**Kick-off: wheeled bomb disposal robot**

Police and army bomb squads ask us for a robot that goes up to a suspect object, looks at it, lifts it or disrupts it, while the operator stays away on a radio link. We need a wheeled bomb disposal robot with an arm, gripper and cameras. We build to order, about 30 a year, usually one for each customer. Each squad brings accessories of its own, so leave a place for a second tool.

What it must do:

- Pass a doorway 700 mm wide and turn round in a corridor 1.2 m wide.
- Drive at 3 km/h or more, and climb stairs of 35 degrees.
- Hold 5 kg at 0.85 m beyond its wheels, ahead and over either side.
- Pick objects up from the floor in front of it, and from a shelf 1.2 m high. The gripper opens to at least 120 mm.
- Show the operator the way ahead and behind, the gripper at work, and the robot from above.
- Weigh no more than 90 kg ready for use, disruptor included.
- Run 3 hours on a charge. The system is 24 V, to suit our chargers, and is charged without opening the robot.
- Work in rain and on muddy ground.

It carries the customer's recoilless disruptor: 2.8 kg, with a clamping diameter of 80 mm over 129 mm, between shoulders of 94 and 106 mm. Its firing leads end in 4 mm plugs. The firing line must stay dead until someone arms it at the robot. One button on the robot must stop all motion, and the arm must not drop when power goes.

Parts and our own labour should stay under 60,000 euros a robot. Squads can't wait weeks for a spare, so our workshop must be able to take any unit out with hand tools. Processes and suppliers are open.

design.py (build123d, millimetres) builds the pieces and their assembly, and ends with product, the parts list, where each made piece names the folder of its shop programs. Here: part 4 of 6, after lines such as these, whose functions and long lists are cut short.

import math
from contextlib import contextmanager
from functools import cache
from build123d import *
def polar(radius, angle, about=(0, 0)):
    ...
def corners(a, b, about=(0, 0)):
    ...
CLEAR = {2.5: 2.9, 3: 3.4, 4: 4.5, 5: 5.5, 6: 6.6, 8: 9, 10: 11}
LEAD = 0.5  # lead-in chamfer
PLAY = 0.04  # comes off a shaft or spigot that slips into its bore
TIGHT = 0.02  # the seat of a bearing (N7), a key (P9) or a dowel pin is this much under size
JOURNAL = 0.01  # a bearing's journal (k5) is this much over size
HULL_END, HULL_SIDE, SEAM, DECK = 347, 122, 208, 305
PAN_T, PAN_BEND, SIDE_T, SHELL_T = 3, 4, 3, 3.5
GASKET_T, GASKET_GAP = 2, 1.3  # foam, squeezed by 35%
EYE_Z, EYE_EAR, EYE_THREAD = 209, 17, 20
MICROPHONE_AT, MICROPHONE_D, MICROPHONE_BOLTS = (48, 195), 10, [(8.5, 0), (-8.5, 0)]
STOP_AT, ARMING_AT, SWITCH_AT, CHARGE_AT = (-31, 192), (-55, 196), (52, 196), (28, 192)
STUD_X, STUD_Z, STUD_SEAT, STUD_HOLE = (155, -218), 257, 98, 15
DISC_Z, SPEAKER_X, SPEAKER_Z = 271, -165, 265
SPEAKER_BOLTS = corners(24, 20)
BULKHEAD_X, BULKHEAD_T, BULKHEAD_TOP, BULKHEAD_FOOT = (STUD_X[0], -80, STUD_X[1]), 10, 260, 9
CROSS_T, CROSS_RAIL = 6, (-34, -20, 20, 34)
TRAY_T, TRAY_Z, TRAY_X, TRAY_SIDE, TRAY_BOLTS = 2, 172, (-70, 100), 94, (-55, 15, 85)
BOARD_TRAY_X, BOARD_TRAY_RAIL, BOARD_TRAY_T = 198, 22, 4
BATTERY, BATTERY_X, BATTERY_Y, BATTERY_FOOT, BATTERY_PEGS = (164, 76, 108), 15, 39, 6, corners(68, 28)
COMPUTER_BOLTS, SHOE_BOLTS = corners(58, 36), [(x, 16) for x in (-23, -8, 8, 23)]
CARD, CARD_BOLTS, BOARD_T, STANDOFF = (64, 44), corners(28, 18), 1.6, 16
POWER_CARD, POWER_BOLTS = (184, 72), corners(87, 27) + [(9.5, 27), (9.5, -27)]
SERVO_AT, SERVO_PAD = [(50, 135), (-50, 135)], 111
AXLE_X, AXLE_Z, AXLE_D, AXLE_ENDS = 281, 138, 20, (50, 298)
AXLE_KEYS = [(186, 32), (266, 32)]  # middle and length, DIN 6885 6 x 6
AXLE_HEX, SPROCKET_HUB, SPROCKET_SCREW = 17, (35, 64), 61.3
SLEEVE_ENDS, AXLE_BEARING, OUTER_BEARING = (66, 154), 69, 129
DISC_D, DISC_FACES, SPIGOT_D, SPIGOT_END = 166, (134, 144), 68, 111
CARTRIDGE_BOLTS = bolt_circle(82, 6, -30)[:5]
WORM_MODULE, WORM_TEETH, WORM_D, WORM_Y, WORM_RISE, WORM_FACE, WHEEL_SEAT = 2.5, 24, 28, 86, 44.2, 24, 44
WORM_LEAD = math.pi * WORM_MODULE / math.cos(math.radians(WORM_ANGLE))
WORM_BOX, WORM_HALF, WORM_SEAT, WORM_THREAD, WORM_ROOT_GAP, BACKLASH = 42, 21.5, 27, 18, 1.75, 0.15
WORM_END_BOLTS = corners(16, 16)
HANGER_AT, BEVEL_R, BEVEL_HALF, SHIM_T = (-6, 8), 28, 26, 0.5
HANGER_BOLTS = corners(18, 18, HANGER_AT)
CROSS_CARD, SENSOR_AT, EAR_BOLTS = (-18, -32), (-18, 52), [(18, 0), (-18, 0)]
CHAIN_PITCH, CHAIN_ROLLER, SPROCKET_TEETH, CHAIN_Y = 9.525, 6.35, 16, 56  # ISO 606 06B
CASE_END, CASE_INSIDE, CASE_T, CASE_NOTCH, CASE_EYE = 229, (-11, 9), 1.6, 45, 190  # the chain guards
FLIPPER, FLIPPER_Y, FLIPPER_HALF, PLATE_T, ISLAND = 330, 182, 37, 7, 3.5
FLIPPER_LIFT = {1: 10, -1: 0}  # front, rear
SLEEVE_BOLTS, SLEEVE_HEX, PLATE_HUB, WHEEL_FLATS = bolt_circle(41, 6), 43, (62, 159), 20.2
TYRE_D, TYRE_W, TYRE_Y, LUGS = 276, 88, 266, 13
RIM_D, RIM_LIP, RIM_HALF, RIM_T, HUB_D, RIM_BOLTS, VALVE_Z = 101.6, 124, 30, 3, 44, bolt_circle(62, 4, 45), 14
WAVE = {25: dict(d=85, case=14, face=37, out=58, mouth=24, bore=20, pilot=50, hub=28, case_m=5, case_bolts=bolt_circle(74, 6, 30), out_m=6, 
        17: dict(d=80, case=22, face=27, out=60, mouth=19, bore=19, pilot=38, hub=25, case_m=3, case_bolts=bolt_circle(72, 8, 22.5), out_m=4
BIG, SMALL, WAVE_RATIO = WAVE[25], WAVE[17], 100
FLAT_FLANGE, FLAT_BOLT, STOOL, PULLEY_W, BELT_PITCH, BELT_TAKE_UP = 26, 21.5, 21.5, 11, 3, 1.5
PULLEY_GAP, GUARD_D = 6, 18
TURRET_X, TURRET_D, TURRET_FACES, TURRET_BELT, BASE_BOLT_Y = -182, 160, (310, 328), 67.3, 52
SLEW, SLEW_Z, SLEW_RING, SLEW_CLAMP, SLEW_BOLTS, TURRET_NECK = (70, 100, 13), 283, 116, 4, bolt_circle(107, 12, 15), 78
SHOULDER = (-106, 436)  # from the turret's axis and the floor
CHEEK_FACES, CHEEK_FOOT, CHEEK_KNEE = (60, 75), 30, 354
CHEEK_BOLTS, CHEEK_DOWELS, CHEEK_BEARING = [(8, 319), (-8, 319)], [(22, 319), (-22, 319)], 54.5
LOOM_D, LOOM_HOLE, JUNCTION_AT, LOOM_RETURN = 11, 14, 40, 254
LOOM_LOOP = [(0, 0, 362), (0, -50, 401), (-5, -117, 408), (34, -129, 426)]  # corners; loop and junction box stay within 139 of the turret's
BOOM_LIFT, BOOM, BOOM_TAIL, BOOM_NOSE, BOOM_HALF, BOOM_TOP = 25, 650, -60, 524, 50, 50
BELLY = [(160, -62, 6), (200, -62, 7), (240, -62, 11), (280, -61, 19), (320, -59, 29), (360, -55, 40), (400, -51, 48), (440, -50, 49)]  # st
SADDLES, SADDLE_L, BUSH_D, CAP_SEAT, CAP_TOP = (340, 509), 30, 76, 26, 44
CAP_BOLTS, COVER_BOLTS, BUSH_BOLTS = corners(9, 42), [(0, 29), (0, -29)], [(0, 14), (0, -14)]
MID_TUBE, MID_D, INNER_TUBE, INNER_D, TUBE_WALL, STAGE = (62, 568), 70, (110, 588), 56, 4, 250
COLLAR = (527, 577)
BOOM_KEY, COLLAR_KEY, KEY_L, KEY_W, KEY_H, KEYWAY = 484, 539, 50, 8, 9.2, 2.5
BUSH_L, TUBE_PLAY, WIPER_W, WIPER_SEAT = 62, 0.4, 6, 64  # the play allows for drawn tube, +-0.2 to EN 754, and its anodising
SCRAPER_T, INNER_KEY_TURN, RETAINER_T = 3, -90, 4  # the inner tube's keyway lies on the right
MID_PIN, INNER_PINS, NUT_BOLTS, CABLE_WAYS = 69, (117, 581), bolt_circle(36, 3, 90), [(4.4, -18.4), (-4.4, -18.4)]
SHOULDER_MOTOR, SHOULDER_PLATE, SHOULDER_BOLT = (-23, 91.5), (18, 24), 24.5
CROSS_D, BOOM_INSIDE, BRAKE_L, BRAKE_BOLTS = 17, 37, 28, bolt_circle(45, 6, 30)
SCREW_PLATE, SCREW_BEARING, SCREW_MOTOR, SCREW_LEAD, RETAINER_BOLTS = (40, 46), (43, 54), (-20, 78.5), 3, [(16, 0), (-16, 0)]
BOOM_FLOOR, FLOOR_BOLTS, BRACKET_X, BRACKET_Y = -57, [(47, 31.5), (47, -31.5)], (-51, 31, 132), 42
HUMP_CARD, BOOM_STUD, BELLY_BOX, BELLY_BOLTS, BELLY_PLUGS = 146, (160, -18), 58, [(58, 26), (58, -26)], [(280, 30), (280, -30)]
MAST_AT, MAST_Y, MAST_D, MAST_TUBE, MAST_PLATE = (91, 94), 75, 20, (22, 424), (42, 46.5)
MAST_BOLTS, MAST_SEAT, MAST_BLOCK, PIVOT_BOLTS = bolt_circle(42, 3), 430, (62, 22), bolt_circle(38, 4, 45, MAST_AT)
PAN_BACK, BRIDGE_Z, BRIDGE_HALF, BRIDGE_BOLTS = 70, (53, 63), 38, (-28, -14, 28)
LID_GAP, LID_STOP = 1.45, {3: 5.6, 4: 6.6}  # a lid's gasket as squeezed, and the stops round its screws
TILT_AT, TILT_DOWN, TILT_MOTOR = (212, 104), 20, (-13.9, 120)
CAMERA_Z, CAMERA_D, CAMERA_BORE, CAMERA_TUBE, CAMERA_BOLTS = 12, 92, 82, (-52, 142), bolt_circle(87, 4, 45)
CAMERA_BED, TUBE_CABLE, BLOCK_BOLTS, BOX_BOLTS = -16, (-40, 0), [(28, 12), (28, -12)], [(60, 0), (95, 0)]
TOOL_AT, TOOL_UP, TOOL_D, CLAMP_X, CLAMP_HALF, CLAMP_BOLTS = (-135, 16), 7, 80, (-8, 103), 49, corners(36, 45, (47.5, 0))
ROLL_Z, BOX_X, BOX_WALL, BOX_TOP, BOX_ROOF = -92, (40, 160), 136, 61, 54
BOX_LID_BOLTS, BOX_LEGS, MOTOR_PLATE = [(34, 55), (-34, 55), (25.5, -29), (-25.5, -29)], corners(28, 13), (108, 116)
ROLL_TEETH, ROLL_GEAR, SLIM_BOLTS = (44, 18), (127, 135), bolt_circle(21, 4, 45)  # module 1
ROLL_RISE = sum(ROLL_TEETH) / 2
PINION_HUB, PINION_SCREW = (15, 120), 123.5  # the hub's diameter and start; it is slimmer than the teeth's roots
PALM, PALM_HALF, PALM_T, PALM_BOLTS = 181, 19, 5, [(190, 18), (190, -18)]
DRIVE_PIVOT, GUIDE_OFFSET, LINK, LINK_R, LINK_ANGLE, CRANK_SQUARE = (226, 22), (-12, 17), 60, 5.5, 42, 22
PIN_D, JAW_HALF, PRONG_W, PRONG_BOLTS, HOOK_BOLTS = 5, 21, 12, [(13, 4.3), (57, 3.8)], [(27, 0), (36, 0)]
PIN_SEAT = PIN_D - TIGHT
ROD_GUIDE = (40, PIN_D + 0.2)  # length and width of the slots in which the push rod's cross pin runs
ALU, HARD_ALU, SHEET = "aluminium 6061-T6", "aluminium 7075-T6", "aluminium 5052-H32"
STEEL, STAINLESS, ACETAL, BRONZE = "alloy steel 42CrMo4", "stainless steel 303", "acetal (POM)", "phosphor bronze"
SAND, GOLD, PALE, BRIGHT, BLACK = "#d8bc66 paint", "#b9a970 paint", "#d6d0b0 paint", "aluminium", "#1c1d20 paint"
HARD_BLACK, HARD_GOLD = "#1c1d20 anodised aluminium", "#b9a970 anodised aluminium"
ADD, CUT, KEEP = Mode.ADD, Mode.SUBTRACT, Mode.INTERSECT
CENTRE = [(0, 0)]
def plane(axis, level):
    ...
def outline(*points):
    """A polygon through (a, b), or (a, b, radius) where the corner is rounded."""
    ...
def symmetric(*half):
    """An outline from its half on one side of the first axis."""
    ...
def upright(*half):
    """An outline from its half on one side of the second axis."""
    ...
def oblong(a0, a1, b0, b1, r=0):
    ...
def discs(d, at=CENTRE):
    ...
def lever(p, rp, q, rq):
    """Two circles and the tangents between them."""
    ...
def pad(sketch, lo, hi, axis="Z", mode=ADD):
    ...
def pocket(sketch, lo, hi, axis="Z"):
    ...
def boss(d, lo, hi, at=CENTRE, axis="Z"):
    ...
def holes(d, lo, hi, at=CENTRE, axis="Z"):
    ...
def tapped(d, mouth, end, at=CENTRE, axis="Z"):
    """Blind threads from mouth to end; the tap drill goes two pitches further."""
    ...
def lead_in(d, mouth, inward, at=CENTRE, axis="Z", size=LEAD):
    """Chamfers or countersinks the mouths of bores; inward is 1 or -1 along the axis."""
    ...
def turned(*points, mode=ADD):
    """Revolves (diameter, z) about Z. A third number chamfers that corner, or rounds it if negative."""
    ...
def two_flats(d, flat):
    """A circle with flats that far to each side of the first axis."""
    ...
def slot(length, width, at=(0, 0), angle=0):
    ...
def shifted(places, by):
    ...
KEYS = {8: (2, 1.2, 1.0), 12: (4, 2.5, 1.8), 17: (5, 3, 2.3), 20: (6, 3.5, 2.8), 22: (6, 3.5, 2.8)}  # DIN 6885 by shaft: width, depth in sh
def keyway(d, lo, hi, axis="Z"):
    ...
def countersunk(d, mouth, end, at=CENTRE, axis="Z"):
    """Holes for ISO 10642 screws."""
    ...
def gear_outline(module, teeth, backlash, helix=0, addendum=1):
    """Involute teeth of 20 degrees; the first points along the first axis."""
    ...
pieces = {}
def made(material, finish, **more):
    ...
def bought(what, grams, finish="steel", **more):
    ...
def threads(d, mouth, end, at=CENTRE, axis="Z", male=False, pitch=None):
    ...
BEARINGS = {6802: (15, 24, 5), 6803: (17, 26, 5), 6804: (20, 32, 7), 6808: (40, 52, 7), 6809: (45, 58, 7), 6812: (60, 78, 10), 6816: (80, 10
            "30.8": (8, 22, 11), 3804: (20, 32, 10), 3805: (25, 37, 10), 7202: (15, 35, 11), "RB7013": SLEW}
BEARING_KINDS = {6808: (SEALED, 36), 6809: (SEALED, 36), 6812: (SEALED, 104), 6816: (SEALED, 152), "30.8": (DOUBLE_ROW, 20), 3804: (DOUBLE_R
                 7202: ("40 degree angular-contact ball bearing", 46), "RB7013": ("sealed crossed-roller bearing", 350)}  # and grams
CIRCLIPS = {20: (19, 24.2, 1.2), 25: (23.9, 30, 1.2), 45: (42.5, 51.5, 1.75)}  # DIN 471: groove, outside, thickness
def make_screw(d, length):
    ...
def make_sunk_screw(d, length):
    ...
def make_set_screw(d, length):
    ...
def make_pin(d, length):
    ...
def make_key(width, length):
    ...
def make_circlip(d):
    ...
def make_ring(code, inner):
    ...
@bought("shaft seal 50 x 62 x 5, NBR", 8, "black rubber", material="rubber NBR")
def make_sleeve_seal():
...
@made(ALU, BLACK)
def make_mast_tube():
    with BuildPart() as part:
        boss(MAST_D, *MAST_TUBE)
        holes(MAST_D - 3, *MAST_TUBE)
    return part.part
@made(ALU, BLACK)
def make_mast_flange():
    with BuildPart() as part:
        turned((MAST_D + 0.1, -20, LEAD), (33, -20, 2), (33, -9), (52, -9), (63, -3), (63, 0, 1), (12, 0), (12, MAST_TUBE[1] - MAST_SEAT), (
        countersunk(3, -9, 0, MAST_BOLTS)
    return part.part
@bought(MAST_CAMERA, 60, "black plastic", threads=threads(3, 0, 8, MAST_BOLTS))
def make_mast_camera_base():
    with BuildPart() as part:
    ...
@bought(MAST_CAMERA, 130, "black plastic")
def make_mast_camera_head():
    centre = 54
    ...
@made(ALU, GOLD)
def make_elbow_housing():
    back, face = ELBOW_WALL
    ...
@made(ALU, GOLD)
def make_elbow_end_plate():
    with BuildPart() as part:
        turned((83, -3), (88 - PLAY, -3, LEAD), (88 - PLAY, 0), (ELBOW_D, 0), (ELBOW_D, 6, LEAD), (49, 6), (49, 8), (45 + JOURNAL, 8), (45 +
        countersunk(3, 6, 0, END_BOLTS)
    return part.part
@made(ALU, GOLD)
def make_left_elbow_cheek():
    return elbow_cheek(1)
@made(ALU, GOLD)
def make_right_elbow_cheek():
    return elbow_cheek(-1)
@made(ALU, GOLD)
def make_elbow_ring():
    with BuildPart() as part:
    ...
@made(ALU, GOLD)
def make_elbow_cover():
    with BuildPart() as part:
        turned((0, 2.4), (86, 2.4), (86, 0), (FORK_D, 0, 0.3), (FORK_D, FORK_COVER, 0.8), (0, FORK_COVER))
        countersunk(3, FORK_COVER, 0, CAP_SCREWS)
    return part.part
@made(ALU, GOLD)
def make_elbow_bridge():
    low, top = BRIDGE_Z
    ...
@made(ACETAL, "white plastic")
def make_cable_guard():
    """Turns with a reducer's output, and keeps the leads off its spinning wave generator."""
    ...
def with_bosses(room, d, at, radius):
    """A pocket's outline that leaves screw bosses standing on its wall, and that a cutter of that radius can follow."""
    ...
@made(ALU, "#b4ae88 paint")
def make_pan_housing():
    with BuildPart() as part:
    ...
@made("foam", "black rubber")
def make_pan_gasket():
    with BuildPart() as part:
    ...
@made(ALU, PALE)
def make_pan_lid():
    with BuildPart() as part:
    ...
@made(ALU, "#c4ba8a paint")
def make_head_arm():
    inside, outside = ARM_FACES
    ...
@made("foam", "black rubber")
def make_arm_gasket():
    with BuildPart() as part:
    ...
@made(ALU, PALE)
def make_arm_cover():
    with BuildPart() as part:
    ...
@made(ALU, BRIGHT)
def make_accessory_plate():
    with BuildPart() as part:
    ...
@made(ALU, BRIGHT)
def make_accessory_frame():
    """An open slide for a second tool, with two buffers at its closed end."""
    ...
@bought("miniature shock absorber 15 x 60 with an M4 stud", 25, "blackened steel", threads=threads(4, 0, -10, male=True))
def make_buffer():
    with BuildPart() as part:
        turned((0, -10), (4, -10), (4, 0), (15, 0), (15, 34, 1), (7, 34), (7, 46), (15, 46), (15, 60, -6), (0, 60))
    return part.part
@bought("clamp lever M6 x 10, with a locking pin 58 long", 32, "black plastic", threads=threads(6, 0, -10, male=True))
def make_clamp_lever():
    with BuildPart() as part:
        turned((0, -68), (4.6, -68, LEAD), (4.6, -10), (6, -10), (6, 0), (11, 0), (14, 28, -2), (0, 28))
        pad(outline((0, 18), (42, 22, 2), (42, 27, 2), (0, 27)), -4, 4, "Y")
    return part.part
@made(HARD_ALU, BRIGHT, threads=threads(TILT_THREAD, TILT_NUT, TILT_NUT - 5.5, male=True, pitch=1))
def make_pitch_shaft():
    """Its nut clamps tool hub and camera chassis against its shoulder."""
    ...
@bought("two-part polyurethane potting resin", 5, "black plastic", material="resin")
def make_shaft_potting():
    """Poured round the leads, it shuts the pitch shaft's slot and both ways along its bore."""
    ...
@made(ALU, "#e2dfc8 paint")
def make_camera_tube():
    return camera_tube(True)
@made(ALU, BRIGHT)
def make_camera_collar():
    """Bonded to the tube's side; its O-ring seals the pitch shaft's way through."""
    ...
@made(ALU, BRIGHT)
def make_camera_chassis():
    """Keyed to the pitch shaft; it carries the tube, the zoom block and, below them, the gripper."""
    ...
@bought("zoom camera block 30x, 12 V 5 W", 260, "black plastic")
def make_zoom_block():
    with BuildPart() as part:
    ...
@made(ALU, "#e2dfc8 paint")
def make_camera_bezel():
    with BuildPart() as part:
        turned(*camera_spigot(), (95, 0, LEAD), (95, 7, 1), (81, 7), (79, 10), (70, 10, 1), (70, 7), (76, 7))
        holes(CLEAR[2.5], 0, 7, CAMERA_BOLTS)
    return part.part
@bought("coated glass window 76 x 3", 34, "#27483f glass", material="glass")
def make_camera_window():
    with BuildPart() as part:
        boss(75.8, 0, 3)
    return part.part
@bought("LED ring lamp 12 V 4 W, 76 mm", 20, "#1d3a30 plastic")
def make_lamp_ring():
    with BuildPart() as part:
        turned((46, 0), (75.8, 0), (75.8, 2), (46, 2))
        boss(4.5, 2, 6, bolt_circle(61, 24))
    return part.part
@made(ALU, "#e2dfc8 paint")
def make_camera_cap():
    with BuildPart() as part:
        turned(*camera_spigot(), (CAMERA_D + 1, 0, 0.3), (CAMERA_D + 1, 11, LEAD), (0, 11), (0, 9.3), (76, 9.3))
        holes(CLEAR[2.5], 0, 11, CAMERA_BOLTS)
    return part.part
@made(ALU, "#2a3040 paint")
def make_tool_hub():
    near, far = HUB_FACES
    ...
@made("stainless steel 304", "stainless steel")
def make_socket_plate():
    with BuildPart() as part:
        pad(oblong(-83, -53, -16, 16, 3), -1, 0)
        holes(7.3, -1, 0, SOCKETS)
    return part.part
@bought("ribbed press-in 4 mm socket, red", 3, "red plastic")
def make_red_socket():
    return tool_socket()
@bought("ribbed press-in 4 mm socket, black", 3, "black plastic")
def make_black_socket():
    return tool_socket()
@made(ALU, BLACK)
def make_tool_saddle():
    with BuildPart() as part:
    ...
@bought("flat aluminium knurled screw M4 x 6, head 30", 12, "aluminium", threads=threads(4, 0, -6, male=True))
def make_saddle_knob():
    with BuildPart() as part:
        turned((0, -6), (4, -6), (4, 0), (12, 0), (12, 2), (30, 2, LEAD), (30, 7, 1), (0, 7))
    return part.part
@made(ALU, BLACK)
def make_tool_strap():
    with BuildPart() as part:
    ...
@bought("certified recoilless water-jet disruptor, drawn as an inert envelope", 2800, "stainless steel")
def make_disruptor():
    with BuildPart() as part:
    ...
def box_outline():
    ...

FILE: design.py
@made(ALU, "#bdb384 paint")
def make_gripper_box():
    with BuildPart() as part:
        pad(box_outline(), BOX_X[0] + LID_GAP, BOX_X[1], "X")
        holes(CAMERA_D, *BOX_X, [(0, CAMERA_Z - ROLL_Z)], "X")
        holes(CAMERA_D + 4, CAMERA_TUBE[1] - 0.5, BOX_X[1], [(0, CAMERA_Z - ROLL_Z)], "X")
        pocket(with_bosses(upright((42, BOX_ROOF), (42, -39, 38)), 6, BOX_LID_BOLTS, 10.5), BOX_X[0], BOX_WALL, "X")
        boss(LID_STOP[3], BOX_X[0], BOX_X[0] + LID_GAP, BOX_LID_BOLTS, "X")  # the lid squeezes its gasket down to these
        pocket(oblong(-29, 29, 22.5, BOX_ROOF, 10.5), BOX_WALL, BOX_X[1] - 3, "X")
        pocket(with_bosses(discs(74) - discs(44) & oblong(-40, 40, -40, -19), 1, CENTRE, 6.5), BOX_WALL + 3, BOX_X[1], "X")  # behind the spindle's flange
        holes(33, BOX_WALL, BOX_X[1], axis="X")
        for mouth, way in ((BOX_WALL, 1), (BOX_X[1], -1)):
            holes(37 - TIGHT, mouth, mouth + way * 10, axis="X")
        lead_in(37 - TIGHT, BOX_X[1], -1, axis="X")
        holes(4, BOX_WALL, BOX_X[1], BOX_LEGS, "X")
        holes(CLEAR[4], BOX_WALL + 10, BOX_X[1], BOX_LEGS, "X")
        tapped(3, BOX_X[0], BOX_X[0] + 8, BOX_LID_BOLTS, "X")
        holes(CLEAR[5], 45, BOX_TOP, BOX_BOLTS)
        holes(10, -45, -30, BOX_BOLTS)  # for the driver
    return part.part


@bought("blanking plug 10 mm", 1, "black rubber", material="rubber EPDM")
def make_blanking_plug():
    with BuildPart() as part:
        turned((0, -4), (10.4, -4, LEAD), (10.4, 0), (13, 0), (13, 1.2, LEAD), (0, 1.2))
    return part.part


@made("foam", "black rubber")
def make_gripper_gasket():
    with BuildPart() as part:
        pad(box_outline(), 0, GASKET_T)
        holes(CAMERA_D + 1, 0, GASKET_T, [(0, CAMERA_Z - ROLL_Z)])
        pocket(with_bosses(upright((40.5, BOX_ROOF), (40.5, -37.5, 36.5)), 11, BOX_LID_BOLTS, 4), 0, GASKET_T)
        holes(LID_STOP[3] + 0.2, 0, GASKET_T, BOX_LID_BOLTS)
    return part.part


LID_CABLE = (28, 20)


@made(SHEET, "#bdb384 paint")
def make_gripper_lid():
    with BuildPart() as part:
        pad(box_outline(), 0, 2)
        holes(CAMERA_D + 1, 0, 2, [(0, CAMERA_Z - ROLL_Z)])
        holes(CLEAR[3], 0, 2, BOX_LID_BOLTS)
        holes(9, 0, 2, [LID_CABLE])
    return part.part


@made(ALU, BRIGHT)
def make_wrist_motor_plate():
    """Its four legs stand evenly round the grip screw, whose thrust of 2 kN therefore doesn't tilt it."""
    with BuildPart() as part:
        pad(upright((15, 45, 4), (33, 19, 4), (33, -18, 5)), *MOTOR_PLATE, "X")
        boss(9, MOTOR_PLATE[1], BOX_WALL, BOX_LEGS, "X")
        holes(CLEAR[4], MOTOR_PLATE[0], BOX_WALL, BOX_LEGS, "X")
        for z in (0, ROLL_RISE):
            holes(14, *MOTOR_PLATE, [(0, z)], "X")
            holes(CLEAR[3], *MOTOR_PLATE, shifted(SLIM_BOLTS, (0, z)), "X")
    return part.part


ROLL_MOTOR = "brushless gear motor 24 V 20 W, planetary 246:1, with brake and encoder"
GRIP_MOTOR = "brushless gear motor 24 V 50 W, planetary 36:1, with thrust bearing, M8 lead screw and encoder"


def slim_motor(thrust_bearing=False):
    with BuildPart() as part:
        turned((0, -58), (24, -58, 1), (24, -30), (28, -30, 1), (28, 0), (14 - PLAY, 0), (14 - PLAY, 2, 0.3), (8.1, 2), (8.1, -12), (0, -12))
        holes(3, -7, 0, SLIM_BOLTS)
        if thrust_bearing:
            holes(14.1, -8.05, -3.95)
    return part.part


@bought(ROLL_MOTOR, 170, "blackened steel", threads=threads(3, 0, -7, SLIM_BOLTS))
def make_roll_motor():
    return slim_motor()


@bought(ROLL_MOTOR, 15)
def make_roll_motor_shaft():
    return keyed_shaft(ROLL_GEAR[1] - MOTOR_PLATE[0], d=8 - PLAY)


@bought(GRIP_MOTOR, 170, "blackened steel", threads=threads(3, 0, -7, SLIM_BOLTS))
def make_grip_motor():
    return slim_motor(thrust_bearing=True)


@bought(GRIP_MOTOR, 30, threads=threads(8, 8, 70, male=True))
def make_grip_screw():
    with BuildPart() as part:
        turned((0, -11.9), (8, -11.9), (8, 70, LEAD), (0, 70))
        boss(14, -8, -4)
    return part.part


def roll_gear(toothed):
    with BuildPart() as part:
        pad(gear_outline(1, ROLL_TEETH[0], 0.08) if toothed else discs(ROLL_TEETH[0] + 2), *ROLL_GEAR)
        boss(30, ROLL_GEAR[1], BOX_WALL)
        pocket(two_flats(25 + PLAY, 11.5 + PLAY / 2), ROLL_GEAR[0], BOX_WALL)
    return part.part


@made(STEEL, "blackened steel")
def make_roll_gear():
    return roll_gear(True)


def roll_pinion(toothed):
    """The set screw in its hub holds it on the motor's shaft."""
    d, start = PINION_HUB
    with BuildPart() as part:
        pad(gear_outline(1, ROLL_TEETH[1], 0.08) if toothed else discs(ROLL_TEETH[1] + 2), *ROLL_GEAR)
        boss(d, start, ROLL_GEAR[0])
        holes(8, start, ROLL_GEAR[1])
        lead_in(8, start, 1)
        holes(3, -d / 2, 0, [(0, PINION_SCREW)], "X")
        if toothed:
            keyway(8, start, ROLL_GEAR[1])
    return part.part


@made(STEEL, "blackened steel")
def make_roll_pinion():
    return roll_pinion(True)


@made(HARD_ALU, HARD_BLACK)
def make_roll_spindle():
    groove, _, clip = CIRCLIPS[25]
    back, end = ROLL_GEAR[0], PALM + 17
    with BuildPart() as part:
        turned((14, back - 4, LEAD), (25, back - 4, LEAD), (25, back - clip - 0.1), (groove, back - clip - 0.1), (groove, back), (25 + JOURNAL, back), (25 + JOURNAL, BOX_X[1]), (29, BOX_X[1]), (29, BOX_X[1] + 1),
               (78, BOX_X[1] + 1, LEAD), (78, PALM - 8, 1.5), (62, PALM - 8), (62, end, 1), (14, end, LEAD))
        turned((40, BOX_X[1]), (72, BOX_X[1]), (72, PALM - 12), (40, PALM - 12), mode=CUT)
        for side in (1, -1):
            pocket(oblong(-7, 7, side * 10.5, side * 27.5, 6.5), PALM - 6, end)
            pocket(oblong(side * PALM_HALF, side * 40, -40, 40), PALM - 8, end)
            pocket(oblong(-15, 15, side * 11.5, side * 15), back - 4, BOX_WALL)
            tapped(4, side * PALM_HALF, side * (PALM_HALF - 9), [p[::-1] for p in PALM_BOLTS], "X")
    return part.part


GUIDE_PIVOT = (DRIVE_PIVOT[0] + GUIDE_OFFSET[0], DRIVE_PIVOT[1] + GUIDE_OFFSET[1])
ROD_PIN = DRIVE_PIVOT[0] + DRIVE_PIVOT[1] * math.tan(math.radians(LINK_ANGLE - CRANK_SQUARE))
ROD_END = 150


@made(BRONZE, "bronze")
def make_push_rod():
    with BuildPart() as part:
        turned((8, ROD_END), (14 - 0.06, ROD_END, LEAD), (14 - 0.06, ROD_PIN + 7, LEAD), (8.5, ROD_PIN + 7), (8.5, ROD_END + 18), (8, ROD_END + 18))
        holes(PIN_SEAT, -8, 8, [(0, ROD_PIN)], "X")
    return part.part


@made(HARD_ALU, HARD_BLACK)
def make_palm_plate():
    with BuildPart() as part:
        pad(symmetric((PALM - 7.5, 28), (204, 30, 8), (216, 56, 6), (260, 56, 4), (260, 20, 4), (252, 0)), 0, PALM_T)
        for side in (1, -1):
            holes(PIN_SEAT, 0, PALM_T, [(x, side * z) for x, z in (DRIVE_PIVOT, GUIDE_PIVOT)])
            pocket(outline((226, side * 48, 3.2), (252, side * 48, 3.2), (252, side * 26, 3.2), (238, side * 26, 3.2)), 0, PALM_T)
        pocket(slot(*ROD_GUIDE, (DRIVE_PIVOT[0], 0)), 0, PALM_T)  # keeps the push rod from turning
        countersunk(4, PALM_T, 0, PALM_BOLTS)
    return part.part


LINK_HALF, LINK_NECK = PALM_HALF - 0.2, 13


def finger_link(cranked):
    with BuildPart() as part:
        pad(slot(LINK + 2 * LINK_R, 2 * LINK_R, (LINK / 2, 0)), -LINK_NECK, LINK_NECK, "Y")
        pad(outline((-LINK_R, -LINK_R, LINK_R - 0.1), (LINK - 22, -LINK_R), (LINK - 22, LINK_R), (-LINK_R, LINK_R, LINK_R - 0.1)), -LINK_HALF, LINK_HALF, "Y")
        if cranked:
            way = -90 - CRANK_SQUARE
            pad(lever((0, 0), LINK_R - 0.1, polar(28, way), 6), 7.5, LINK_HALF, "Y")
            fillet(part.edges().filter_by(Axis.Y).sort_by_distance((3.7, 13, -LINK_R))[0], 3.2)
            pocket(slot(12.6, PIN_D + 0.1, polar(25, way), way), 7.5, LINK_HALF, "Y")
            pocket(oblong(22, 44, -5, 5, 3.2), -LINK_R, LINK_R)
        else:
            holes(3, -LINK_R, LINK_R, HOOK_BOLTS)
        holes(PIN_D + 0.05, -LINK_HALF, LINK_HALF, [(0, 0), (LINK, 0)], "Y")
    return part.part

@made(HARD_ALU, HARD_BLACK)
def make_drive_link():
    return finger_link(True)


@made(HARD_ALU, HARD_BLACK)
def make_guide_link():
    return finger_link(False)


@made(HARD_ALU, HARD_BLACK)
def make_jaw():
    with BuildPart() as part:
        pad(outline((-3, -5.5, 5), (10, -5.5, 5), (20, -2, 10), (63, -2, 3), (63, 9, 3), (14, 10, 10), (-9, 24, 5), (-21, 20, 4)), -JAW_HALF, JAW_HALF, "Y")
        pocket(oblong(-40, 9, -LINK_NECK - 0.2, LINK_NECK + 0.2, 3.2), -10, 30)
        for side in (1, -1):
            pocket(oblong(19, 51, side * 3, side * 15, 3.2), -10, 30)
            tapped(4, side * JAW_HALF, side * (JAW_HALF - 9.5), PRONG_BOLTS, "Y")
        holes(PIN_SEAT, -JAW_HALF, JAW_HALF, [(0, 0), GUIDE_OFFSET], "Y")
    return part.part


FINGERTIP = (130, -6.3)


@made(HARD_ALU, BRIGHT)
def make_prong():
    x, z = FINGERTIP
    with BuildPart() as part:
        pad(outline((6, -2, 2), (98, -2, 6), (108, z), (x, z), (x, z + 6, 1), (108, 9, 4), (6, 11, 2)), -PRONG_W / 2, PRONG_W / 2, "Y")
        for side in (1, -1):
            countersunk(4, side * PRONG_W / 2, 0, PRONG_BOLTS, "Y")
        holes(4.2, -10, 15, [(24, 0), (x - 8, 0)])  # for pads and tools
        pocket(oblong(100, x, -2.1, 2.1), z, z + 1.5)  # groove that holds a wire
    return part.part


@made(ALU, BRIGHT)
def make_wire_hook():
    with BuildPart() as part:
        pad(outline((22, 0), (47, 0), (47, 15, 4), (60, 13, 3.2), (62, 7), (67, 8), (65, 19, 3), (50, 25, 3), (41, 19, 3), (41, 4, 2.1), (22, 4)), -8, 8, "Y")
        holes(CLEAR[3], 0, 4, HOOK_BOLTS)
    return part.part


# ================================================================ assembly
shapes, places, bodies, joins, joints, couples, drives, loops, steps = {}, {}, {"hull": []}, [], [], [], [], [], [[]]
UP, DOWN = (0, 0, 1), (0, 0, -1)
FLIP = Rot(X=180)

HULL = Rot(Z=-90)
TURRET = HULL * Pos(X=TURRET_X)
ARM = TURRET * Pos(SHOULDER[0], 0, SHOULDER[1]) * Rot(Y=-BOOM_LIFT)
ELBOW = ARM * Pos(X=BOOM)
FORK = ELBOW * Rot(Y=BOOM_LIFT)
HEAD = FORK * Pos(X=-PAN_BACK)
WRIST = HEAD * Pos(TILT_AT[0], 0, TILT_AT[1]) * Rot(Y=TILT_DOWN)
HAND = WRIST * Pos(Z=ROLL_Z)
TOOL = WRIST * Rot(Y=-TOOL_UP) * Pos(0, *TOOL_AT)
MAST = ARM * Pos(MAST_AT[0], 0, MAST_AT[1]) * Rot(Y=BOOM_LIFT)
CORNERS = {(1, 1): "front left", (1, -1): "front right", (-1, 1): "rear left", (-1, -1): "rear right"}


def point(frame, *p):
    return [round(v, 4) for v in (frame * Pos(*p or (0, 0, 0))).position]


def heading(frame, way=UP):
    return [round(v, 7) for v in (frame * Pos(*way)).position - frame.position]


def seat(frame, axis, level, at=(0, 0), sign=1):
    """A place on a frame's plane; its Z points along the axis, or against it."""
    return frame * Plane(plane(axis, level).from_local_coords(at), plane(axis, level).x_dir, [sign * (axis == name) for name in "XYZ"]).location


def seats(frame, axis, level, at, sign=1):
    return [seat(frame, axis, level, p, sign) for p in at]


def copy_of(piece, place, body):
    if piece not in shapes:
        shapes[piece] = globals()["make_" + piece.lower().replace(" ", "_")]()
    places.setdefault(piece, []).append(place)
    bodies.setdefault(body, []).append(name := f"{piece}-{len(places[piece])}")
    return name


def copies(piece):
    return [place * shapes[piece] for place in places[piece]]


def step(names, frame, way, travel):
    """way: the side that it comes from, a list of moves outward from its place, or how it is laid in place."""
    entry = {"put": names}
    if isinstance(way, str):
        entry["in_place"] = way
    elif isinstance(way, list):
        entry["path"] = [heading(frame, move) for move in way]
    elif any("put" in earlier for earlier in steps[-1]):
        entry.update({"from": heading(frame, way), "travel": travel})
    steps[-1].append(entry)


def put(piece, place, body, way=UP, travel=60, **joined):
    name = copy_of(piece, place, body)
    step([name], place, way, travel)
    joins.extend([name, other, kind] for kind, other in joined.items())
    return name


def put_all(piece, at, body, travel=30):
    names = [copy_of(piece, place, body) for place in at]
    step(names, at[0], UP, travel)
    return names


def put_unit(parts, place, way=UP, travel=60):
    names = [copy_of(piece, place, body) for piece, body in parts]
    step(names, place, way, travel)
    return names


@contextmanager
def group(name, frame, way=UP, travel=150):
    steps.append([])
    yield
    inside = steps.pop()
    steps[-1].append({"group": name, "steps": inside})
    step(["@" + name], frame, way, travel)

def stock(name, entry, function, *sizes):
    if name not in pieces:
        pieces[name], shapes[name] = entry, function(*sizes)
    return name


def screws(d, length, at, body, travel=None):
    return put_all(stock(f"Screw M{d}x{length}", {"bought": f"ISO4762 M{d}x{length}", "finish": "stainless steel"}, make_screw, d, length), at, body, travel or length + 6)


def sunk_screws(d, length, at, body):
    return put_all(stock(f"Countersunk screw M{d}x{length}", {"bought": f"ISO10642 M{d}x{length}", "finish": "stainless steel"}, make_sunk_screw, d, length), at, body, length + 6)


def set_screws(d, length, at, body, travel=14):
    return put_all(stock(f"Set screw M{d}x{length}", {"bought": f"ISO4026 M{d}x{length}"}, make_set_screw, d, length), at, body, travel)


def set_screw(d, length, frame, radius, station, body, travel=14):
    """Bears on a shaft of that radius, opposite its key."""
    return set_screws(d, length, [seat(frame, "X", -radius - length, (0, station), -1)], body, travel)


def pin(length, place, body, into, way=UP, d=PIN_D):
    entry = {"bought": f"hardened dowel pin {d} m6 x {length}, ISO 8734", "finish": "steel", "material": "bearing steel 100Cr6"}
    return put(stock(f"Pin {d}x{length}", entry, make_pin, d, length), place, body, way, length + 10, press=into)


def key(d, middle, length, frame, body, shaft):
    width, depth, _ = KEYS[d]
    entry = {"bought": f"parallel key DIN 6885 A {width} x {width} x {length}", "finish": "steel", "material": "steel C45"}
    return put(stock(f"Key {width}x{length}", entry, make_key, width, length), frame * Pos(d / 2 - depth, 0, middle), body, (1, 0, 0), 8, press=shaft)


def circlip(d, place, body, shaft, way=DOWN):
    entry = {"bought": f"circlip (retaining clip) DIN 471 {d}", "finish": "blackened steel", "material": "spring steel", "flexible": True}
    return put(stock(f"Circlip {d}", entry, make_circlip, d), place * Pos(Z=-CIRCLIPS[d][2]), body, way, 30, snap=shaft)


def bearing(code, place, outer, inner, way=UP, travel=30, bore=None, shaft=None):
    def ring(word, share):
        entry = {"bought": f"BEARING {code}"}
        if code in BEARING_KINDS:
            (kind, grams), (d, outside, width) = BEARING_KINDS[code], BEARINGS[code]
            entry = {"bought": f"{kind} {str(code).replace('.', '/')}, {d} x {outside} x {width}", "grams": round(share * grams), "finish": "steel"}
        return stock(f"Bearing {code} {word} ring", entry, make_ring, code, word == "inner")

    rings = put_unit([(ring("outer", 0.7), outer), (ring("inner", 0.3), inner)], place, way, travel)
    joins.extend([name, other, "press"] for name, other in zip(rings, (bore, shaft)) if other)
    return rings


def press(names, other):
    joins.extend([name, other, "press"] for name in names)


def joint(name, on, moves, frame, axis=UP, limits=None, kind="hinge", **more):
    joints.append({"name": name, "type": kind, "on": on, "moves": moves, "at": point(frame), "axis": heading(frame, axis), **({"range": list(limits)} if limits else {}), **more})


def couple(follows, drive, between, **how):
    couples.append({"follows": follows, "drive": drive, "between": list(between), **how})


def drive(name, by, rated, peak, speed, brake=True, **more):
    """Rated and peak are the lesser of what motor and gearing give. At these speeds a high-torque strain wave gear bears 140 N m on average and 204 at peak in size 25, 51 and 70 in size 17."""
    drives.append({"joint": name, "by": list(by), "rated": rated, "peak": peak, "speed": speed, "brake": brake, **more})


def reducer(name, size, generator, place, case, output, back=None, ratio=-WAVE_RATIO):
    """A strain wave reducer on its wall; its wave generator is the joint's input."""
    unit, word = WAVE[size], "Large" if size == 25 else "Small"
    _, spline, wave = put_unit([(f"{word} reducer case", case), (f"{word} flexspline", output), (generator, f"{name} input")], place)
    screws(unit["case_m"], 12 if back or size == 17 else 16, seats(place, "Z", -(back or unit["wall"]), unit["case_bolts"], -1), case)
    if all(j["name"] != f"{name} input" for j in joints):
        joint(f"{name} input", case, f"{name} input", place)
        couple(f"{name} input", name, (wave, spline), ratio=ratio, unit=True)


def motor_pulley(name, place, offset, piece="Motor pulley"):
    pulley = put(piece, place * Pos(Z=offset), f"{name} motor", travel=22)
    set_screw(3, 6, place, 4, offset + PULLEY_W / 2, f"{name} motor")
    return pulley


def joint_motor(name, place, body, shaft=None):
    return put_unit([("Joint motor", body), ("Joint motor shaft", shaft or f"{name} motor")], place, DOWN, 100)


def motor_screws(length, place, body):
    """Tightened last, with the motor drawn back against its belt."""
    screws(3, length, seats(place, "Z", -4, corners(FLAT_BOLT, FLAT_BOLT), -1), body)


def belt_stage(name, piece, place, body, motor, pulleys, drives_joint=None):
    joint(f"{name} motor", body, f"{name} motor", motor)
    couple(f"{name} motor", drives_joint or f"{name} input", pulleys, belt=put(piece, place, body, "wound"))


def stool_drive(name, size, place, span, body, pulley, belt_piece):
    """A motor on its stool behind a reducer's wall, belted to the wave generator."""
    unit = WAVE[size]
    run = place * Pos(Z=-unit["wall"] - PULLEY_GAP - PULLEY_W)
    large = put(pulley, run, f"{name} input", DOWN, 80)
    set_screw(3, 3, run, unit["hub"] / 2, PULLEY_W / 2, f"{name} input")
    face = place * Pos(span, 0, -unit["wall"] - STOOL)
    with group(f"{name} motor", face, DOWN, 80):
        motor = joint_motor(name, face, body)
        small = motor_pulley(name, face, STOOL - PULLEY_GAP - PULLEY_W)
        belt_stage(name, belt_piece, run, body, face, (small, large))
        put("Motor stool", face, body, (1, 0, 0), 80)
    motor_screws(30, face, body)
    return motor


def board(piece, place, bolts, body):
    put_all("Standoff", seats(place, "Z", 0, bolts), body)
    put(piece, place * Pos(Z=STANDOFF), body)
    screws(3, 6, seats(place, "Z", STANDOFF + BOARD_T, bolts), body)


def driving_camera(place, wall, body):
    put("Driving camera", place, body, travel=25)
    put("Camera nut", place * Pos(Z=-wall - 4), body, DOWN, 17)


def axle_frame(end, side, lift):
    """On an axle: Z outward, X toward that end of the robot and lifted by an angle."""
    x, z = polar(1, lift)
    return HULL * Plane((end * AXLE_X, 0, AXLE_Z), (end * x, 0, z), (0, side, 0)).location


def corner_frames(end, side):
    """Cartridge, flipper and axle; the axles stand in mesh with chain and track."""
    return axle_frame(end, side, 0 if end != side else 180), axle_frame(end, side, FLIPPER_LIFT[end]), axle_frame(end, side, 90 if end > 0 else 0)


def fit_axle(end, side):
    name = CORNERS[end, side]
    flipper, wheel, worm = f"{name} flipper", f"{name} wheel", f"{name} worm"
    fixed, swung, spun = corner_frames(end, side)
    box = HULL * Pos(end * AXLE_X, side * WORM_Y, AXLE_Z + WORM_RISE) * Rot(Z=90 - 90 * end)
    tooth = (90 - FLIPPER_LIFT[end]) * WORM_TEETH / 360  # turns of the worm that bring its groove over a tooth
    shaft = seat(box, "X", 0) * Rot(Z=-90 - 360 * tooth)
    with group(f"{name} worm housing", HULL, [(0, -side * 12, 0), (0, 0, 130)]):
        housing = put("Worm housing", HULL * Pos(end * AXLE_X, 0, AXLE_Z) * Rot(Z=90 - 90 * side), "hull")
        bearing(6808, fixed * Pos(Z=SLEEVE_ENDS[0]), "hull", flipper, travel=60, bore=housing)
        bearing(7202, shaft * Pos(Z=WORM_SEAT), "hull", worm)
        put("Worm cover", seat(box, "X", WORM_BOX), "hull")
        screws(4, 12, seats(box, "X", WORM_BOX + 4, WORM_END_BOLTS), "hull")
    with group(f"{name} axle", fixed):
        case = put("Axle cartridge", fixed, "hull")
        ring = bearing(6809, fixed * Pos(Z=OUTER_BEARING), "hull", flipper, DOWN, bore=case)[1]
        put("Sleeve seal", fixed * Pos(Z=DISC_FACES[1] - 5), "hull", press=case)
        sleeve = put("Flipper sleeve", swung, flipper, travel=90, press=ring)
        circlip(45, swung * Pos(Z=OUTER_BEARING), flipper, sleeve)
        gear = put("Worm wheel", swung * Pos(Z=WORM_Y), flipper, DOWN, 50, press=sleeve)
        rings = [bearing(code, fixed * Pos(Z=z), flipper, wheel, way, bore=sleeve)[1] for code, z, way in ((3804, AXLE_BEARING, DOWN), (6804, SLEEVE_ENDS[1] - 7, UP))]
        axle = put("Axle", spun, wheel, travel=110)
        press(rings, axle)
        circlip(AXLE_D, spun * Pos(Z=AXLE_BEARING), wheel, axle)
        key(AXLE_D, *AXLE_KEYS[0], spun, wheel, axle)
    screws(6, 30, seats(fixed, "Z", DISC_FACES[0] + 3, CARTRIDGE_BOLTS), "hull")
    with group(f"{name} sprocket", spun, DOWN, 20):
        sprocket = put("Sprocket", spun, wheel)
        set_screw(4, 6, spun, (AXLE_HEX - PLAY) / 2, SPROCKET_SCREW, wheel)
    screw = put("Worm", shaft, worm, DOWN, 85)
    steps[-1][-1].update(lead=round(WORM_LEAD, 4), at=point(shaft))
    bearing(7202, shaft * Pos(Z=-WORM_SEAT - 11), "hull", worm, DOWN)
    motor = [copy_of("Flipper motor", seat(box, "X", -WORM_BOX), "hull"), copy_of("Flipper motor shaft", shaft * Pos(Z=-WORM_BOX), worm)]
    step(motor, shaft, DOWN, 30)
    screws(4, 12, seats(box, "X", -WORM_BOX - 4, WORM_END_BOLTS, -1), "hull", 130)
    joint(flipper, "hull", flipper, fixed, (0, 0, -end * side), (-180, 180))
    joint(wheel, "hull", wheel, fixed, (0, 0, side))
    joint(worm, "hull", worm, shaft)
    couple(worm, flipper, (screw, gear), ratio=WORM_TEETH)
    drive(flipper, motor, 65, 110, 30)
    return dict(axle=axle, sprocket=sprocket)


def fit_flipper(end, side):
    name = CORNERS[end, side]
    body, wheel, idler = f"{name} flipper", f"{name} wheel", f"{name} idler"
    _, frame, spun = (f * Pos(Z=FLIPPER_Y) for f in corner_frames(end, side))
    tip = frame * Pos(X=FLIPPER)
    put("Inner flipper plate", frame, body, travel=170)
    screws(4, 12, seats(frame, "Z", PLATE_HUB[1] - FLIPPER_Y, SLEEVE_BOLTS), body)
    pulley = put("Track pulley", spun, wheel, travel=160)
    with group(f"{name} track guide", frame, travel=60):
        put("Track guide", frame, body)
        for place in slide_places():
            put("Slide strip", frame * place, body, (0, 1, 0), 30)
    with group(idler, tip):
        roller = put("Idler", tip, idler)
        axle = put("Tip axle", tip, body, travel=80)
        for z, way in ((IDLER_HALF - 5, UP), (-IDLER_HALF, DOWN)):
            bearing(6802, tip * Pos(Z=z), idler, body, way, bore=roller, shaft=axle)
    track = put("Track", frame, body, "wound", overmould=put("Track cord", frame, body, "wound"))  # one moulding, rolled on with the tip axle drawn back
    plate = put("Outer flipper plate", frame, body, travel=100)
    bearing(6804, frame * Pos(Z=PLATE_IN), body, wheel, travel=100, bore=plate)  # slips onto the axle; the wheel bolt clamps its inner ring
    for face in (tip, tip * FLIP):
        put("Tip washer", face * Pos(Z=FLIPPER_HALF), body)
        sunk_screws(6, 16, [face * Pos(Z=FLIPPER_HALF + 4)], body)
    joint(idler, body, idler, tip, (0, 0, side))
    couple(idler, wheel, (roller, pulley), belt=track)


def fit_wheel(end, side, axle):
    body = f"{CORNERS[end, side]} wheel"
    spun = corner_frames(end, side)[2]
    middle = spun * Pos(Z=TYRE_Y)
    key(AXLE_D, *AXLE_KEYS[1], spun, body, axle)
    with group(body, spun):
        put("Wheel hub", spun, body)
        put("Rim half", middle * FLIP, body, DOWN, 80)
        tyre = put("Tyre", middle if side < 0 else middle * FLIP, body, (0, 0, -side), 100)
        rim = put("Rim half", middle, body, press=tyre)
        screws(6, 14, seats(middle, "Z", RIM_T, RIM_BOLTS), body)
        put("Valve", middle, body, [(-5, 0, 0), (0, 0, 50)], press=rim)
    put("Wheel washer", spun * Pos(Z=HUB_ENDS[1]), body)
    put("Wheel bolt", spun * Pos(Z=HUB_ENDS[1] + 3), body)
    return [body, tyre]


def build_chassis():
    pan = put("Belly pan", HULL, "hull")
    put("Left side plate", HULL, "hull", (0, 1, 0), weld=pan)  # TIG
    put("Right side plate", HULL, "hull", (0, -1, 0), weld=pan)
    for end in (1, -1):
        driving_camera(seat(HULL, "X", end * HULL_END, (0, EYE_Z), end), PAN_T, "hull")
    put("Microphone", seat(HULL, "X", HULL_END - PAN_T, MICROPHONE_AT), "hull", DOWN, 20)
    screws(2.5, 6, seats(HULL, "X", HULL_END, shifted(MICROPHONE_BOLTS, MICROPHONE_AT)), "hull")
    for side in (1, -1):
        for place in seats(HULL, "Y", side * SERVO_PAD, SERVO_AT, -side):
            put("Servo drive", place, "hull", travel=30)
            screws(3, 8, seats(place, "Z", 2, CARD_BOLTS), "hull")
    axles = {corner: fit_axle(*corner) for corner in CORNERS}
    for piece, at in (("Stop button", STOP_AT), ("Arming switch", ARMING_AT), ("Main switch", SWITCH_AT), ("Charging socket", CHARGE_AT)):
        put(piece, seat(HULL, "X", -HULL_END, at, -1), "hull")
        put("Button nut", seat(HULL, "X", PAN_T - HULL_END, at), "hull", travel=20)
    for end in (1, -1):  # the left motor lies at the front, the right one at the rear
        driven, chained = (f"{CORNERS[e, end]} wheel" for e in (end, -end))
        station = HULL * Rot(Z=90 - 90 * end) * Pos(X=AXLE_X)
        motor = [copy_of("Travel motor", station * Pos(Z=AXLE_Z), "hull"), copy_of("Travel motor shaft", corner_frames(end, end)[2], driven)]
        step(motor, station, [(0, -15, 0), (0, 0, 130)], None)
        drive(driven, motor, 30, 60, 400)
        couple(chained, driven, (axles[-end, end]["sprocket"], axles[end, end]["sprocket"]), belt=put("Chain", seat(HULL, "Y", end * CHAIN_Y, (0, AXLE_Z)), "hull", "wound"))
        put("Motor shim", station * Pos(Z=AXLE_Z + BEVEL_R), "hull")
        put("Motor hanger", station * Pos(Z=AXLE_Z + BEVEL_R + SHIM_T), "hull")
        plate = station * Pos(Z=SEAM)
        put("Cross plate", plate, "hull")
        screws(4, 14, seats(plate, "Z", CROSS_T, on_rails(*CROSS_RAIL)), "hull")
        screws(5, 55, seats(plate, "Z", CROSS_T, HANGER_BOLTS), "hull")
        shelf = plate * Pos(*CROSS_CARD, CROSS_T)
        if end > 0:
            put("Contactor", shelf * Pos(Y=-28), "hull")
            put("Tilt sensor", plate * Pos(*SENSOR_AT, CROSS_T), "hull")
            screws(3, 8, seats(shelf, "Z", 3, shifted(EAR_BOLTS, (0, -28))) + seats(plate, "Z", CROSS_T + 3, shifted(EAR_BOLTS, SENSOR_AT)), "hull")
        else:
            board("Driver board", shelf * Rot(Z=90), CARD_BOLTS, "hull")
            board("Interlock board", plate * Pos(*SENSOR_AT, CROSS_T), EAR_BOLTS, "hull")
    for corner in CORNERS:
        fit_flipper(*corner)
    return [fit_wheel(*corner, axles[corner]["axle"]) for corner in CORNERS]


def fit_hull():
    with group("battery tray", HULL):
        put("Battery tray", HULL, "hull")
        put("Computer", HULL * Pos(Z=TRAY_Z), "hull", DOWN)
        screws(3, 8, seats(HULL, "Z", TRAY_Z + TRAY_T, COMPUTER_BOLTS), "hull")
        for side in (1, -1):
            line = HULL * Rot(Z=90 - 90 * side) * Pos(Y=CHAIN_Y)
            put("Notched chain guard", line, "hull", DOWN)
            put("Chain shoe", line * Pos(Z=TRAY_Z - CASE_T), "hull", (-1, 0, 0), 110)
            put("Plain chain guard", line, "hull", (-1, 0, 0), 80)
        screws(3, 12, seats(HULL, "Z", TRAY_Z + TRAY_T, TRAY_SHOE_BOLTS), "hull")
    screws(4, 10, seats(HULL, "Z", SEAM + TRAY_T, on_rails(*TRAY_BOLTS[::2])), "hull")
    tray = HULL * Pos(BOARD_TRAY_X, 0, SEAM)
    put("Board tray", tray, "hull")
    screws(4, 12, seats(tray, "Z", BOARD_TRAY_T, on_rails(BOARD_TRAY_RAIL, -BOARD_TRAY_RAIL)), "hull")
    board("Power board", tray * Pos(Z=BOARD_TRAY_T) * Rot(Z=90), POWER_BOLTS, "hull")
    put_all("Bulkhead", [HULL * Pos(X=x) for x in STUD_X], "hull", 100)
    put("Middle bulkhead", HULL * Pos(X=BULKHEAD_X[1]), "hull")
    screws(4, 16, seats(HULL, "Z", SEAM + BULKHEAD_FOOT, on_rails(*BULKHEAD_X)), "hull")
    base = TURRET * Pos(Z=BULKHEAD_TOP + BIG["wall"])
    with group("turret drive", HULL):
        put("Turret base", base, "hull")
        reducer("turret", 25, "Turret wave generator", base, "hull", "turret")
        with group("slewing bearing", HULL, travel=60):
            hub = put("Turret hub", TURRET, "turret")
            bearing("RB7013", TURRET * Pos(Z=SLEW_Z), "hull", "turret", shaft=hub)
        clamp = TURRET * Pos(Z=SLEW_Z + SLEW[2])
        put("Slew clamp", clamp, "hull")
        sunk_screws(4, 12, seats(clamp, "Z", SLEW_CLAMP, SLEW_BOLTS), "hull")
        drive("turret", stool_drive("turret", 25, base, TURRET_BELT, "hull", "Turret pulley", "Turret belt"), 87, 200, 16)
    screws(5, 16, seats(base, "Z", 0, BASE_BOLTS), "hull")
    for turn, plate in ((0, "Left side plate-1"), (180, "Right side plate-1")):
        put("Hull gasket", HULL * Pos(Z=SEAM) * Rot(Z=turn), "hull", glue=plate)
    for end in (1, -1):
        put("Ear gasket", seat(HULL * Rot(Z=90 - 90 * end), "X", HULL_END - PAN_T, (0, EYE_Z)), "hull", (0, 1, 0), glue="Belly pan-1")
    with group("turret plate", HULL):
        plate = put("Turret plate", TURRET, "turret")
        put("Turret seal", TURRET * Pos(Z=DECK), "turret", DOWN, press=plate)
        for side in (1, -1):
            for place in seats(TURRET, "Y", side * (CHEEK_FACES[0] - 14), CHEEK_DOWELS, side):
                pin(24, place, "turret", plate, d=10)
    screws(6, 25, seats(TURRET, "Z", TURRET_HEADS, BIG["out_bolts"]), "turret")
    top = TURRET * Pos(Z=TURRET_FACES[1])
    cap = put("Turret cap", top, "turret")
    screws(3, 12, seats(top, "Z", 6, TURRET_CAP_BOLTS), "turret")
    put("Large grommet", top * Pos(Z=CAP_HEIGHT), "turret", press=cap)
    joint("turret", "hull", "turret", base, limits=(-170, 170))


def close_hull():
    """Batteries and covers go on last, and come off with the arm in place."""
    put_all("Battery", [HULL * Pos(BATTERY_X, side * BATTERY_Y, TRAY_Z + TRAY_T) for side in (1, -1)], "hull", 80)
    with group("battery strap", HULL, travel=100):
        strap = put("Battery strap", HULL * Pos(X=TRAY_BOLTS[1]), "hull")
        put("Strap pad", HULL * Pos(TRAY_BOLTS[1], 0, STRAP_Z), "hull", DOWN, 100, glue=strap)
    screws(4, 12, seats(HULL, "Z", SEAM + 2 * TRAY_T, on_rails(TRAY_BOLTS[1])), "hull")
    with group("tail cover", HULL, (-1, 0, 0), 180):
        tail = put("Tail cover", HULL, "hull")
        put("Left tail strip", HULL, "hull", glue=tail)
        put("Right tail strip", HULL, "hull", glue=tail)
    screws(4, 10, seats(HULL, "Z", SEAM + CROSS_T + TAIL_FOOT, shifted(TAIL_BOLTS, (-AXLE_X, 0))), "hull", 110)
    with group("upper shell", HULL, [(200, 0, 0), (0, 0, 90), (400, 0, 0)]):
        shell = put("Upper shell", HULL, "hull")
        put("Nose disc", HULL * on_shell(DISC_Z, True), "hull", glue=shell)
        grille = HULL * on_shell(SPEAKER_Z, False)
        put("Loudspeaker", grille * Pos(Z=-SHELL_T), "hull", DOWN, 40)
        screws(3, 8, seats(grille, "Z", 0, SPEAKER_BOLTS), "hull")
    for place in [seat(HULL, "Y", side * STUD_SEAT, (x, STUD_Z), side) * Rot(Z=side * 90) for x in STUD_X for side in (1, -1)]:
        put("Stud sleeve", place, "hull", travel=30, press=shell)
        put("Side stud", place, "hull", travel=40)


def build_telescope():
    line = seat(ARM, "X", 0)
    screw, first, hollow, second = put_unit([("Lead screw", "lead screw"), ("First nut", "middle tube"), ("Hollow screw", "hollow screw"), ("Second nut", "inner tube")], line)
    plug = put("Middle plug", line, "middle tube", DOWN, 70)
    screws(4, 20, seats(line, "Z", MID_TUBE[0] + 1, NUT_BOLTS, -1), "middle tube")
    put("Inner piston", line, "inner tube", travel=300)
    screws(4, 35, seats(line, "Z", INNER_TUBE[0] + 14, NUT_BOLTS), "inner tube")
    inner = put("Inner tube", ARM, "inner tube", (1, 0, 0), 300)
    for side in (1, -1):
        pin(8, seat(ARM, "Y", side * (INNER_D / 2 - 8.5), (INNER_PINS[0], 0), side), "inner tube", inner)
    middle = put("Middle tube", ARM, "middle tube", (1, 0, 0), 550)
    for side in (1, -1):
        pin(8, seat(ARM, "Y", side * (MID_D / 2 - 8.5), (MID_PIN, 0), side), "middle tube", middle)
    joins.append([plug, middle, "glue"])
    turned_line = line * Rot(Z=INNER_KEY_TURN)
    put("Tube bush", turned_line * Pos(Z=COLLAR_KEY), "middle tube", travel=90)
    joins.append([boom_key(COLLAR_KEY, INNER_D, "middle tube", INNER_KEY_TURN), middle, "glue"])  # the collar's adhesive also seals the key's window
    collar = put("Tube collar", line, "middle tube", travel=80, glue=middle)
    put("Collar scraper", turned_line * Pos(Z=MID_TUBE[1]), "middle tube", press=collar)
    put("Collar wiper", line * Pos(Z=COLLAR[1] - WIPER_W), "middle tube", press=collar)
    put("Boom wiper", line * Pos(Z=BOOM_NOSE - WIPER_W), "boom", DOWN, BOOM_NOSE)
    put("Boom scraper", line * Pos(Z=BOOM_NOSE - WIPER_W - SCRAPER_T), "boom", DOWN, BOOM_NOSE)
    put("Nose bush", line * Pos(Z=BOOM_KEY), "boom", DOWN, BOOM_NOSE)
    boom_key(BOOM_KEY, MID_D, "boom")
    put("Boom bush", line * Pos(Z=SADDLES[0]), "boom", DOWN, BOOM_NOSE)
    with group("screw bulkhead", line, DOWN, 50):
        wall = put("Screw bulkhead", ARM, "boom")
        press([bearing("30.8", line * Pos(Z=SCREW_BEARING[0]), "boom", "lead screw", bore=wall)[1]], screw)
        put("Bearing retainer", line * Pos(Z=SCREW_BEARING[1]), "boom")
        sunk_screws(4, 12, seats(line, "Z", SCREW_BEARING[1] + RETAINER_T, RETAINER_BOLTS), "boom")
        face = seat(ARM, "X", SCREW_PLATE[1], SCREW_MOTOR, -1) * Rot(Z=90)
        motor = joint_motor("telescope", face, "boom")
        small = motor_pulley("telescope", face, 8)
    run = line * Pos(Z=SCREW_PLATE[1] - 8 - PULLEY_W)
    put("Screw spacer", run * Pos(Z=PULLEY_W), "lead screw", DOWN)
    key(8, *SCREW_KEY, line, "lead screw", screw)
    large = put("Screw pulley", run, "lead screw", DOWN)
    put("Thin nut", run * Pos(Z=-4), "lead screw", DOWN)
    belt_stage("telescope", "Telescope belt", run * Rot(Z=math.degrees(math.atan2(*SCREW_MOTOR[::-1]))), "boom", face, (small, large), "lead screw")
    motor_screws(10, face, "boom")
    joint("telescope", "boom", "middle tube", line * Pos(Z=SADDLES[1]), limits=(0, STAGE), kind="slide")
    joint("second stage", "middle tube", "inner tube", line * Pos(Z=MID_TUBE[1]), limits=(0, STAGE), kind="slide")
    joint("lead screw", "boom", "lead screw", run)
    joint("hollow screw", "middle tube", "hollow screw", line * Pos(Z=MID_TUBE[0]))
    couple("lead screw", "telescope", (screw, first), ratio=-360 / SCREW_LEAD, unit=True)
    couple("hollow screw", "lead screw", (hollow, screw), ratio=1, unit=True)
    couple("second stage", "hollow screw", (second, hollow), ratio=-SCREW_LEAD / 360, unit=True)
    drive("telescope", motor, 780, 1500, 17)


def boom_key(x, d, body, turn=0):
    return put("Boom key", ARM * Rot(X=turn) * Pos(x, 0, KEYWAY - 0.1 - d / 2), body, DOWN, 20)


def build_boom(across):
    put("Boom housing", ARM, "boom")
    put("Boom stud", seat(ARM, "Y", BOOM_HALF, BOOM_STUD), "boom")
    set_screws(4, 5, seats(ARM, "Z", BELLY[3][1] + LEAD, BELLY_PLUGS, -1), "boom")  # they close the holes by which the tube's keyway is greased
    put("Mast block", seat(ARM, "Y", BOOM_HALF, MAST_BLOCK) * Rot(Z=BOOM_LIFT - 90), "boom")
    sunk_screws(3, 8, seats(ARM, "Y", BOOM_HALF + 5, BLOCK_SCREWS), "boom")
    with group("telescope", ARM):
        build_telescope()
    sunk_screws(4, 12, seats(ARM, "Z", BELLY[0][1], FLOOR_BOLTS, -1), "boom")
    belly = ARM * Pos(BELLY_BOX, 0, BELLY[0][1])
    box = put("Connector box", belly, "boom", DOWN)
    put("Large grommet", seat(belly, "X", 20, BOX_ENTRY), "boom", travel=10, press=box)
    screws(4, 25, seats(ARM, "Z", BELLY[0][1] - BOX_DEPTH, BELLY_BOLTS, -1), "boom")
    for x in SADDLES:
        put("Bush cap", ARM * Pos(X=x), "boom")
        screws(4, 35, seats(ARM, "Z", CAP_SEAT, shifted(CAP_BOLTS, (x, 0))), "boom")
    joins.extend(["Bush cap-2", ring, "clamp"] for ring in ("Boom wiper-1", "Boom scraper-1"))
    screws(3, 10, seats(ARM, "Z", CAP_TOP, shifted(BUSH_BOLTS, (SADDLES[0], 0))), "boom")
    put("Boom gasket", ARM * Pos(Z=BOOM_TOP), "boom", travel=90, glue="Boom housing-1")
    with group("mast drive", ARM):
        put("Mast bracket", ARM, "boom")
        face = seat(ARM, "Y", MAST_PLATE[0], MAST_AT)
        motor = [copy_of("Mast motor", face, "boom"), copy_of("Mast motor shaft", seat(MAST, "Y", MAST_PLATE[0]), "mast")]
        step(motor, face, DOWN, 60)
        screws(3, 8, seats(face, "Z", -4, corners(FLAT_BOLT, FLAT_BOLT), -1), "boom")
        drive("mast", motor, 6, 10, 20)  # its brake is the self-locking gearbox
    face, run = seat(ARM, "Y", SHOULDER_PLATE[0], SHOULDER_MOTOR) * Rot(Z=90), Pos(Z=SHOULDER_PLATE[1] + 1)
    step([copy_of("Shoulder brake", seat(ARM, "Y", -BOOM_INSIDE), "boom"), copy_of("Brake hub", across * Pos(Z=-BOOM_INSIDE), "shoulder input")], ARM, [(-1.5, 0, 0), (0, 0, 150)], None)
    sunk_screws(3, 20, seats(ARM, "Y", -BOOM_HALF, BRAKE_BOLTS, -1), "boom")
    with group("shoulder pulley", ARM):
        large = put("Shoulder pulley", across * run, "shoulder input")
        set_screw(3, 6, across * run, CROSS_D / 2, PULLEY_W / 2, "shoulder input")
    with group("cross shaft", across, travel=180):
        shaft = put("Cross shaft", across, "shoulder input")
        for row in CROSS_KEYS:
            key(*row, across, "shoulder input", shaft)
    put("Shoulder bracket", ARM, "boom", travel=150)
    screws(4, 16, seats(ARM, "Z", BOOM_TOP + 9, [p for pair in BRACKET_BOLTS for p in pair]), "boom", 90)
    motor = [copy_of("Shoulder motor", face, "boom"), copy_of("Shoulder motor shaft", face, "shoulder motor")]
    step(motor, ARM, [(0, -22, 0), (0, 0, 100)], None)
    drive("shoulder", motor, 280, 400, 14)
    small = motor_pulley("shoulder", face, SHOULDER_PLATE[1] - SHOULDER_PLATE[0] + 1, "Lift pulley")
    # the belt has hung loose on the cross shaft since that went in
    belt_stage("shoulder", "Shoulder belt", seat(ARM, "Y", 0) * run * Rot(Z=-math.degrees(math.atan2(*SHOULDER_MOTOR[::-1]))), "boom", face, (small, large))
    screws(4, 10, seats(face, "Z", -4, corners(SHOULDER_BOLT, SHOULDER_BOLT), -1), "boom", 30)
    shelf = ARM * Pos(HUMP_CARD, 0, BOOM_TOP + 9) * Rot(Z=90)
    put("Servo drive", shelf, "boom")
    board("Driver board", shelf * Pos(Z=2), CARD_BOLTS, "boom")


def junction_frame():
    """On the loom's run back to the boom; its Y points along it."""
    start, end = Vector(point(TURRET, *LOOM_LOOP[-1])), Vector(point(ARM, *LOOM_END[0]))
    run = (end - start).normalized()
    face = run.cross(Vector(UP)).normalized()
    return Plane(start + run * JUNCTION_AT, face, face.cross(run)).location
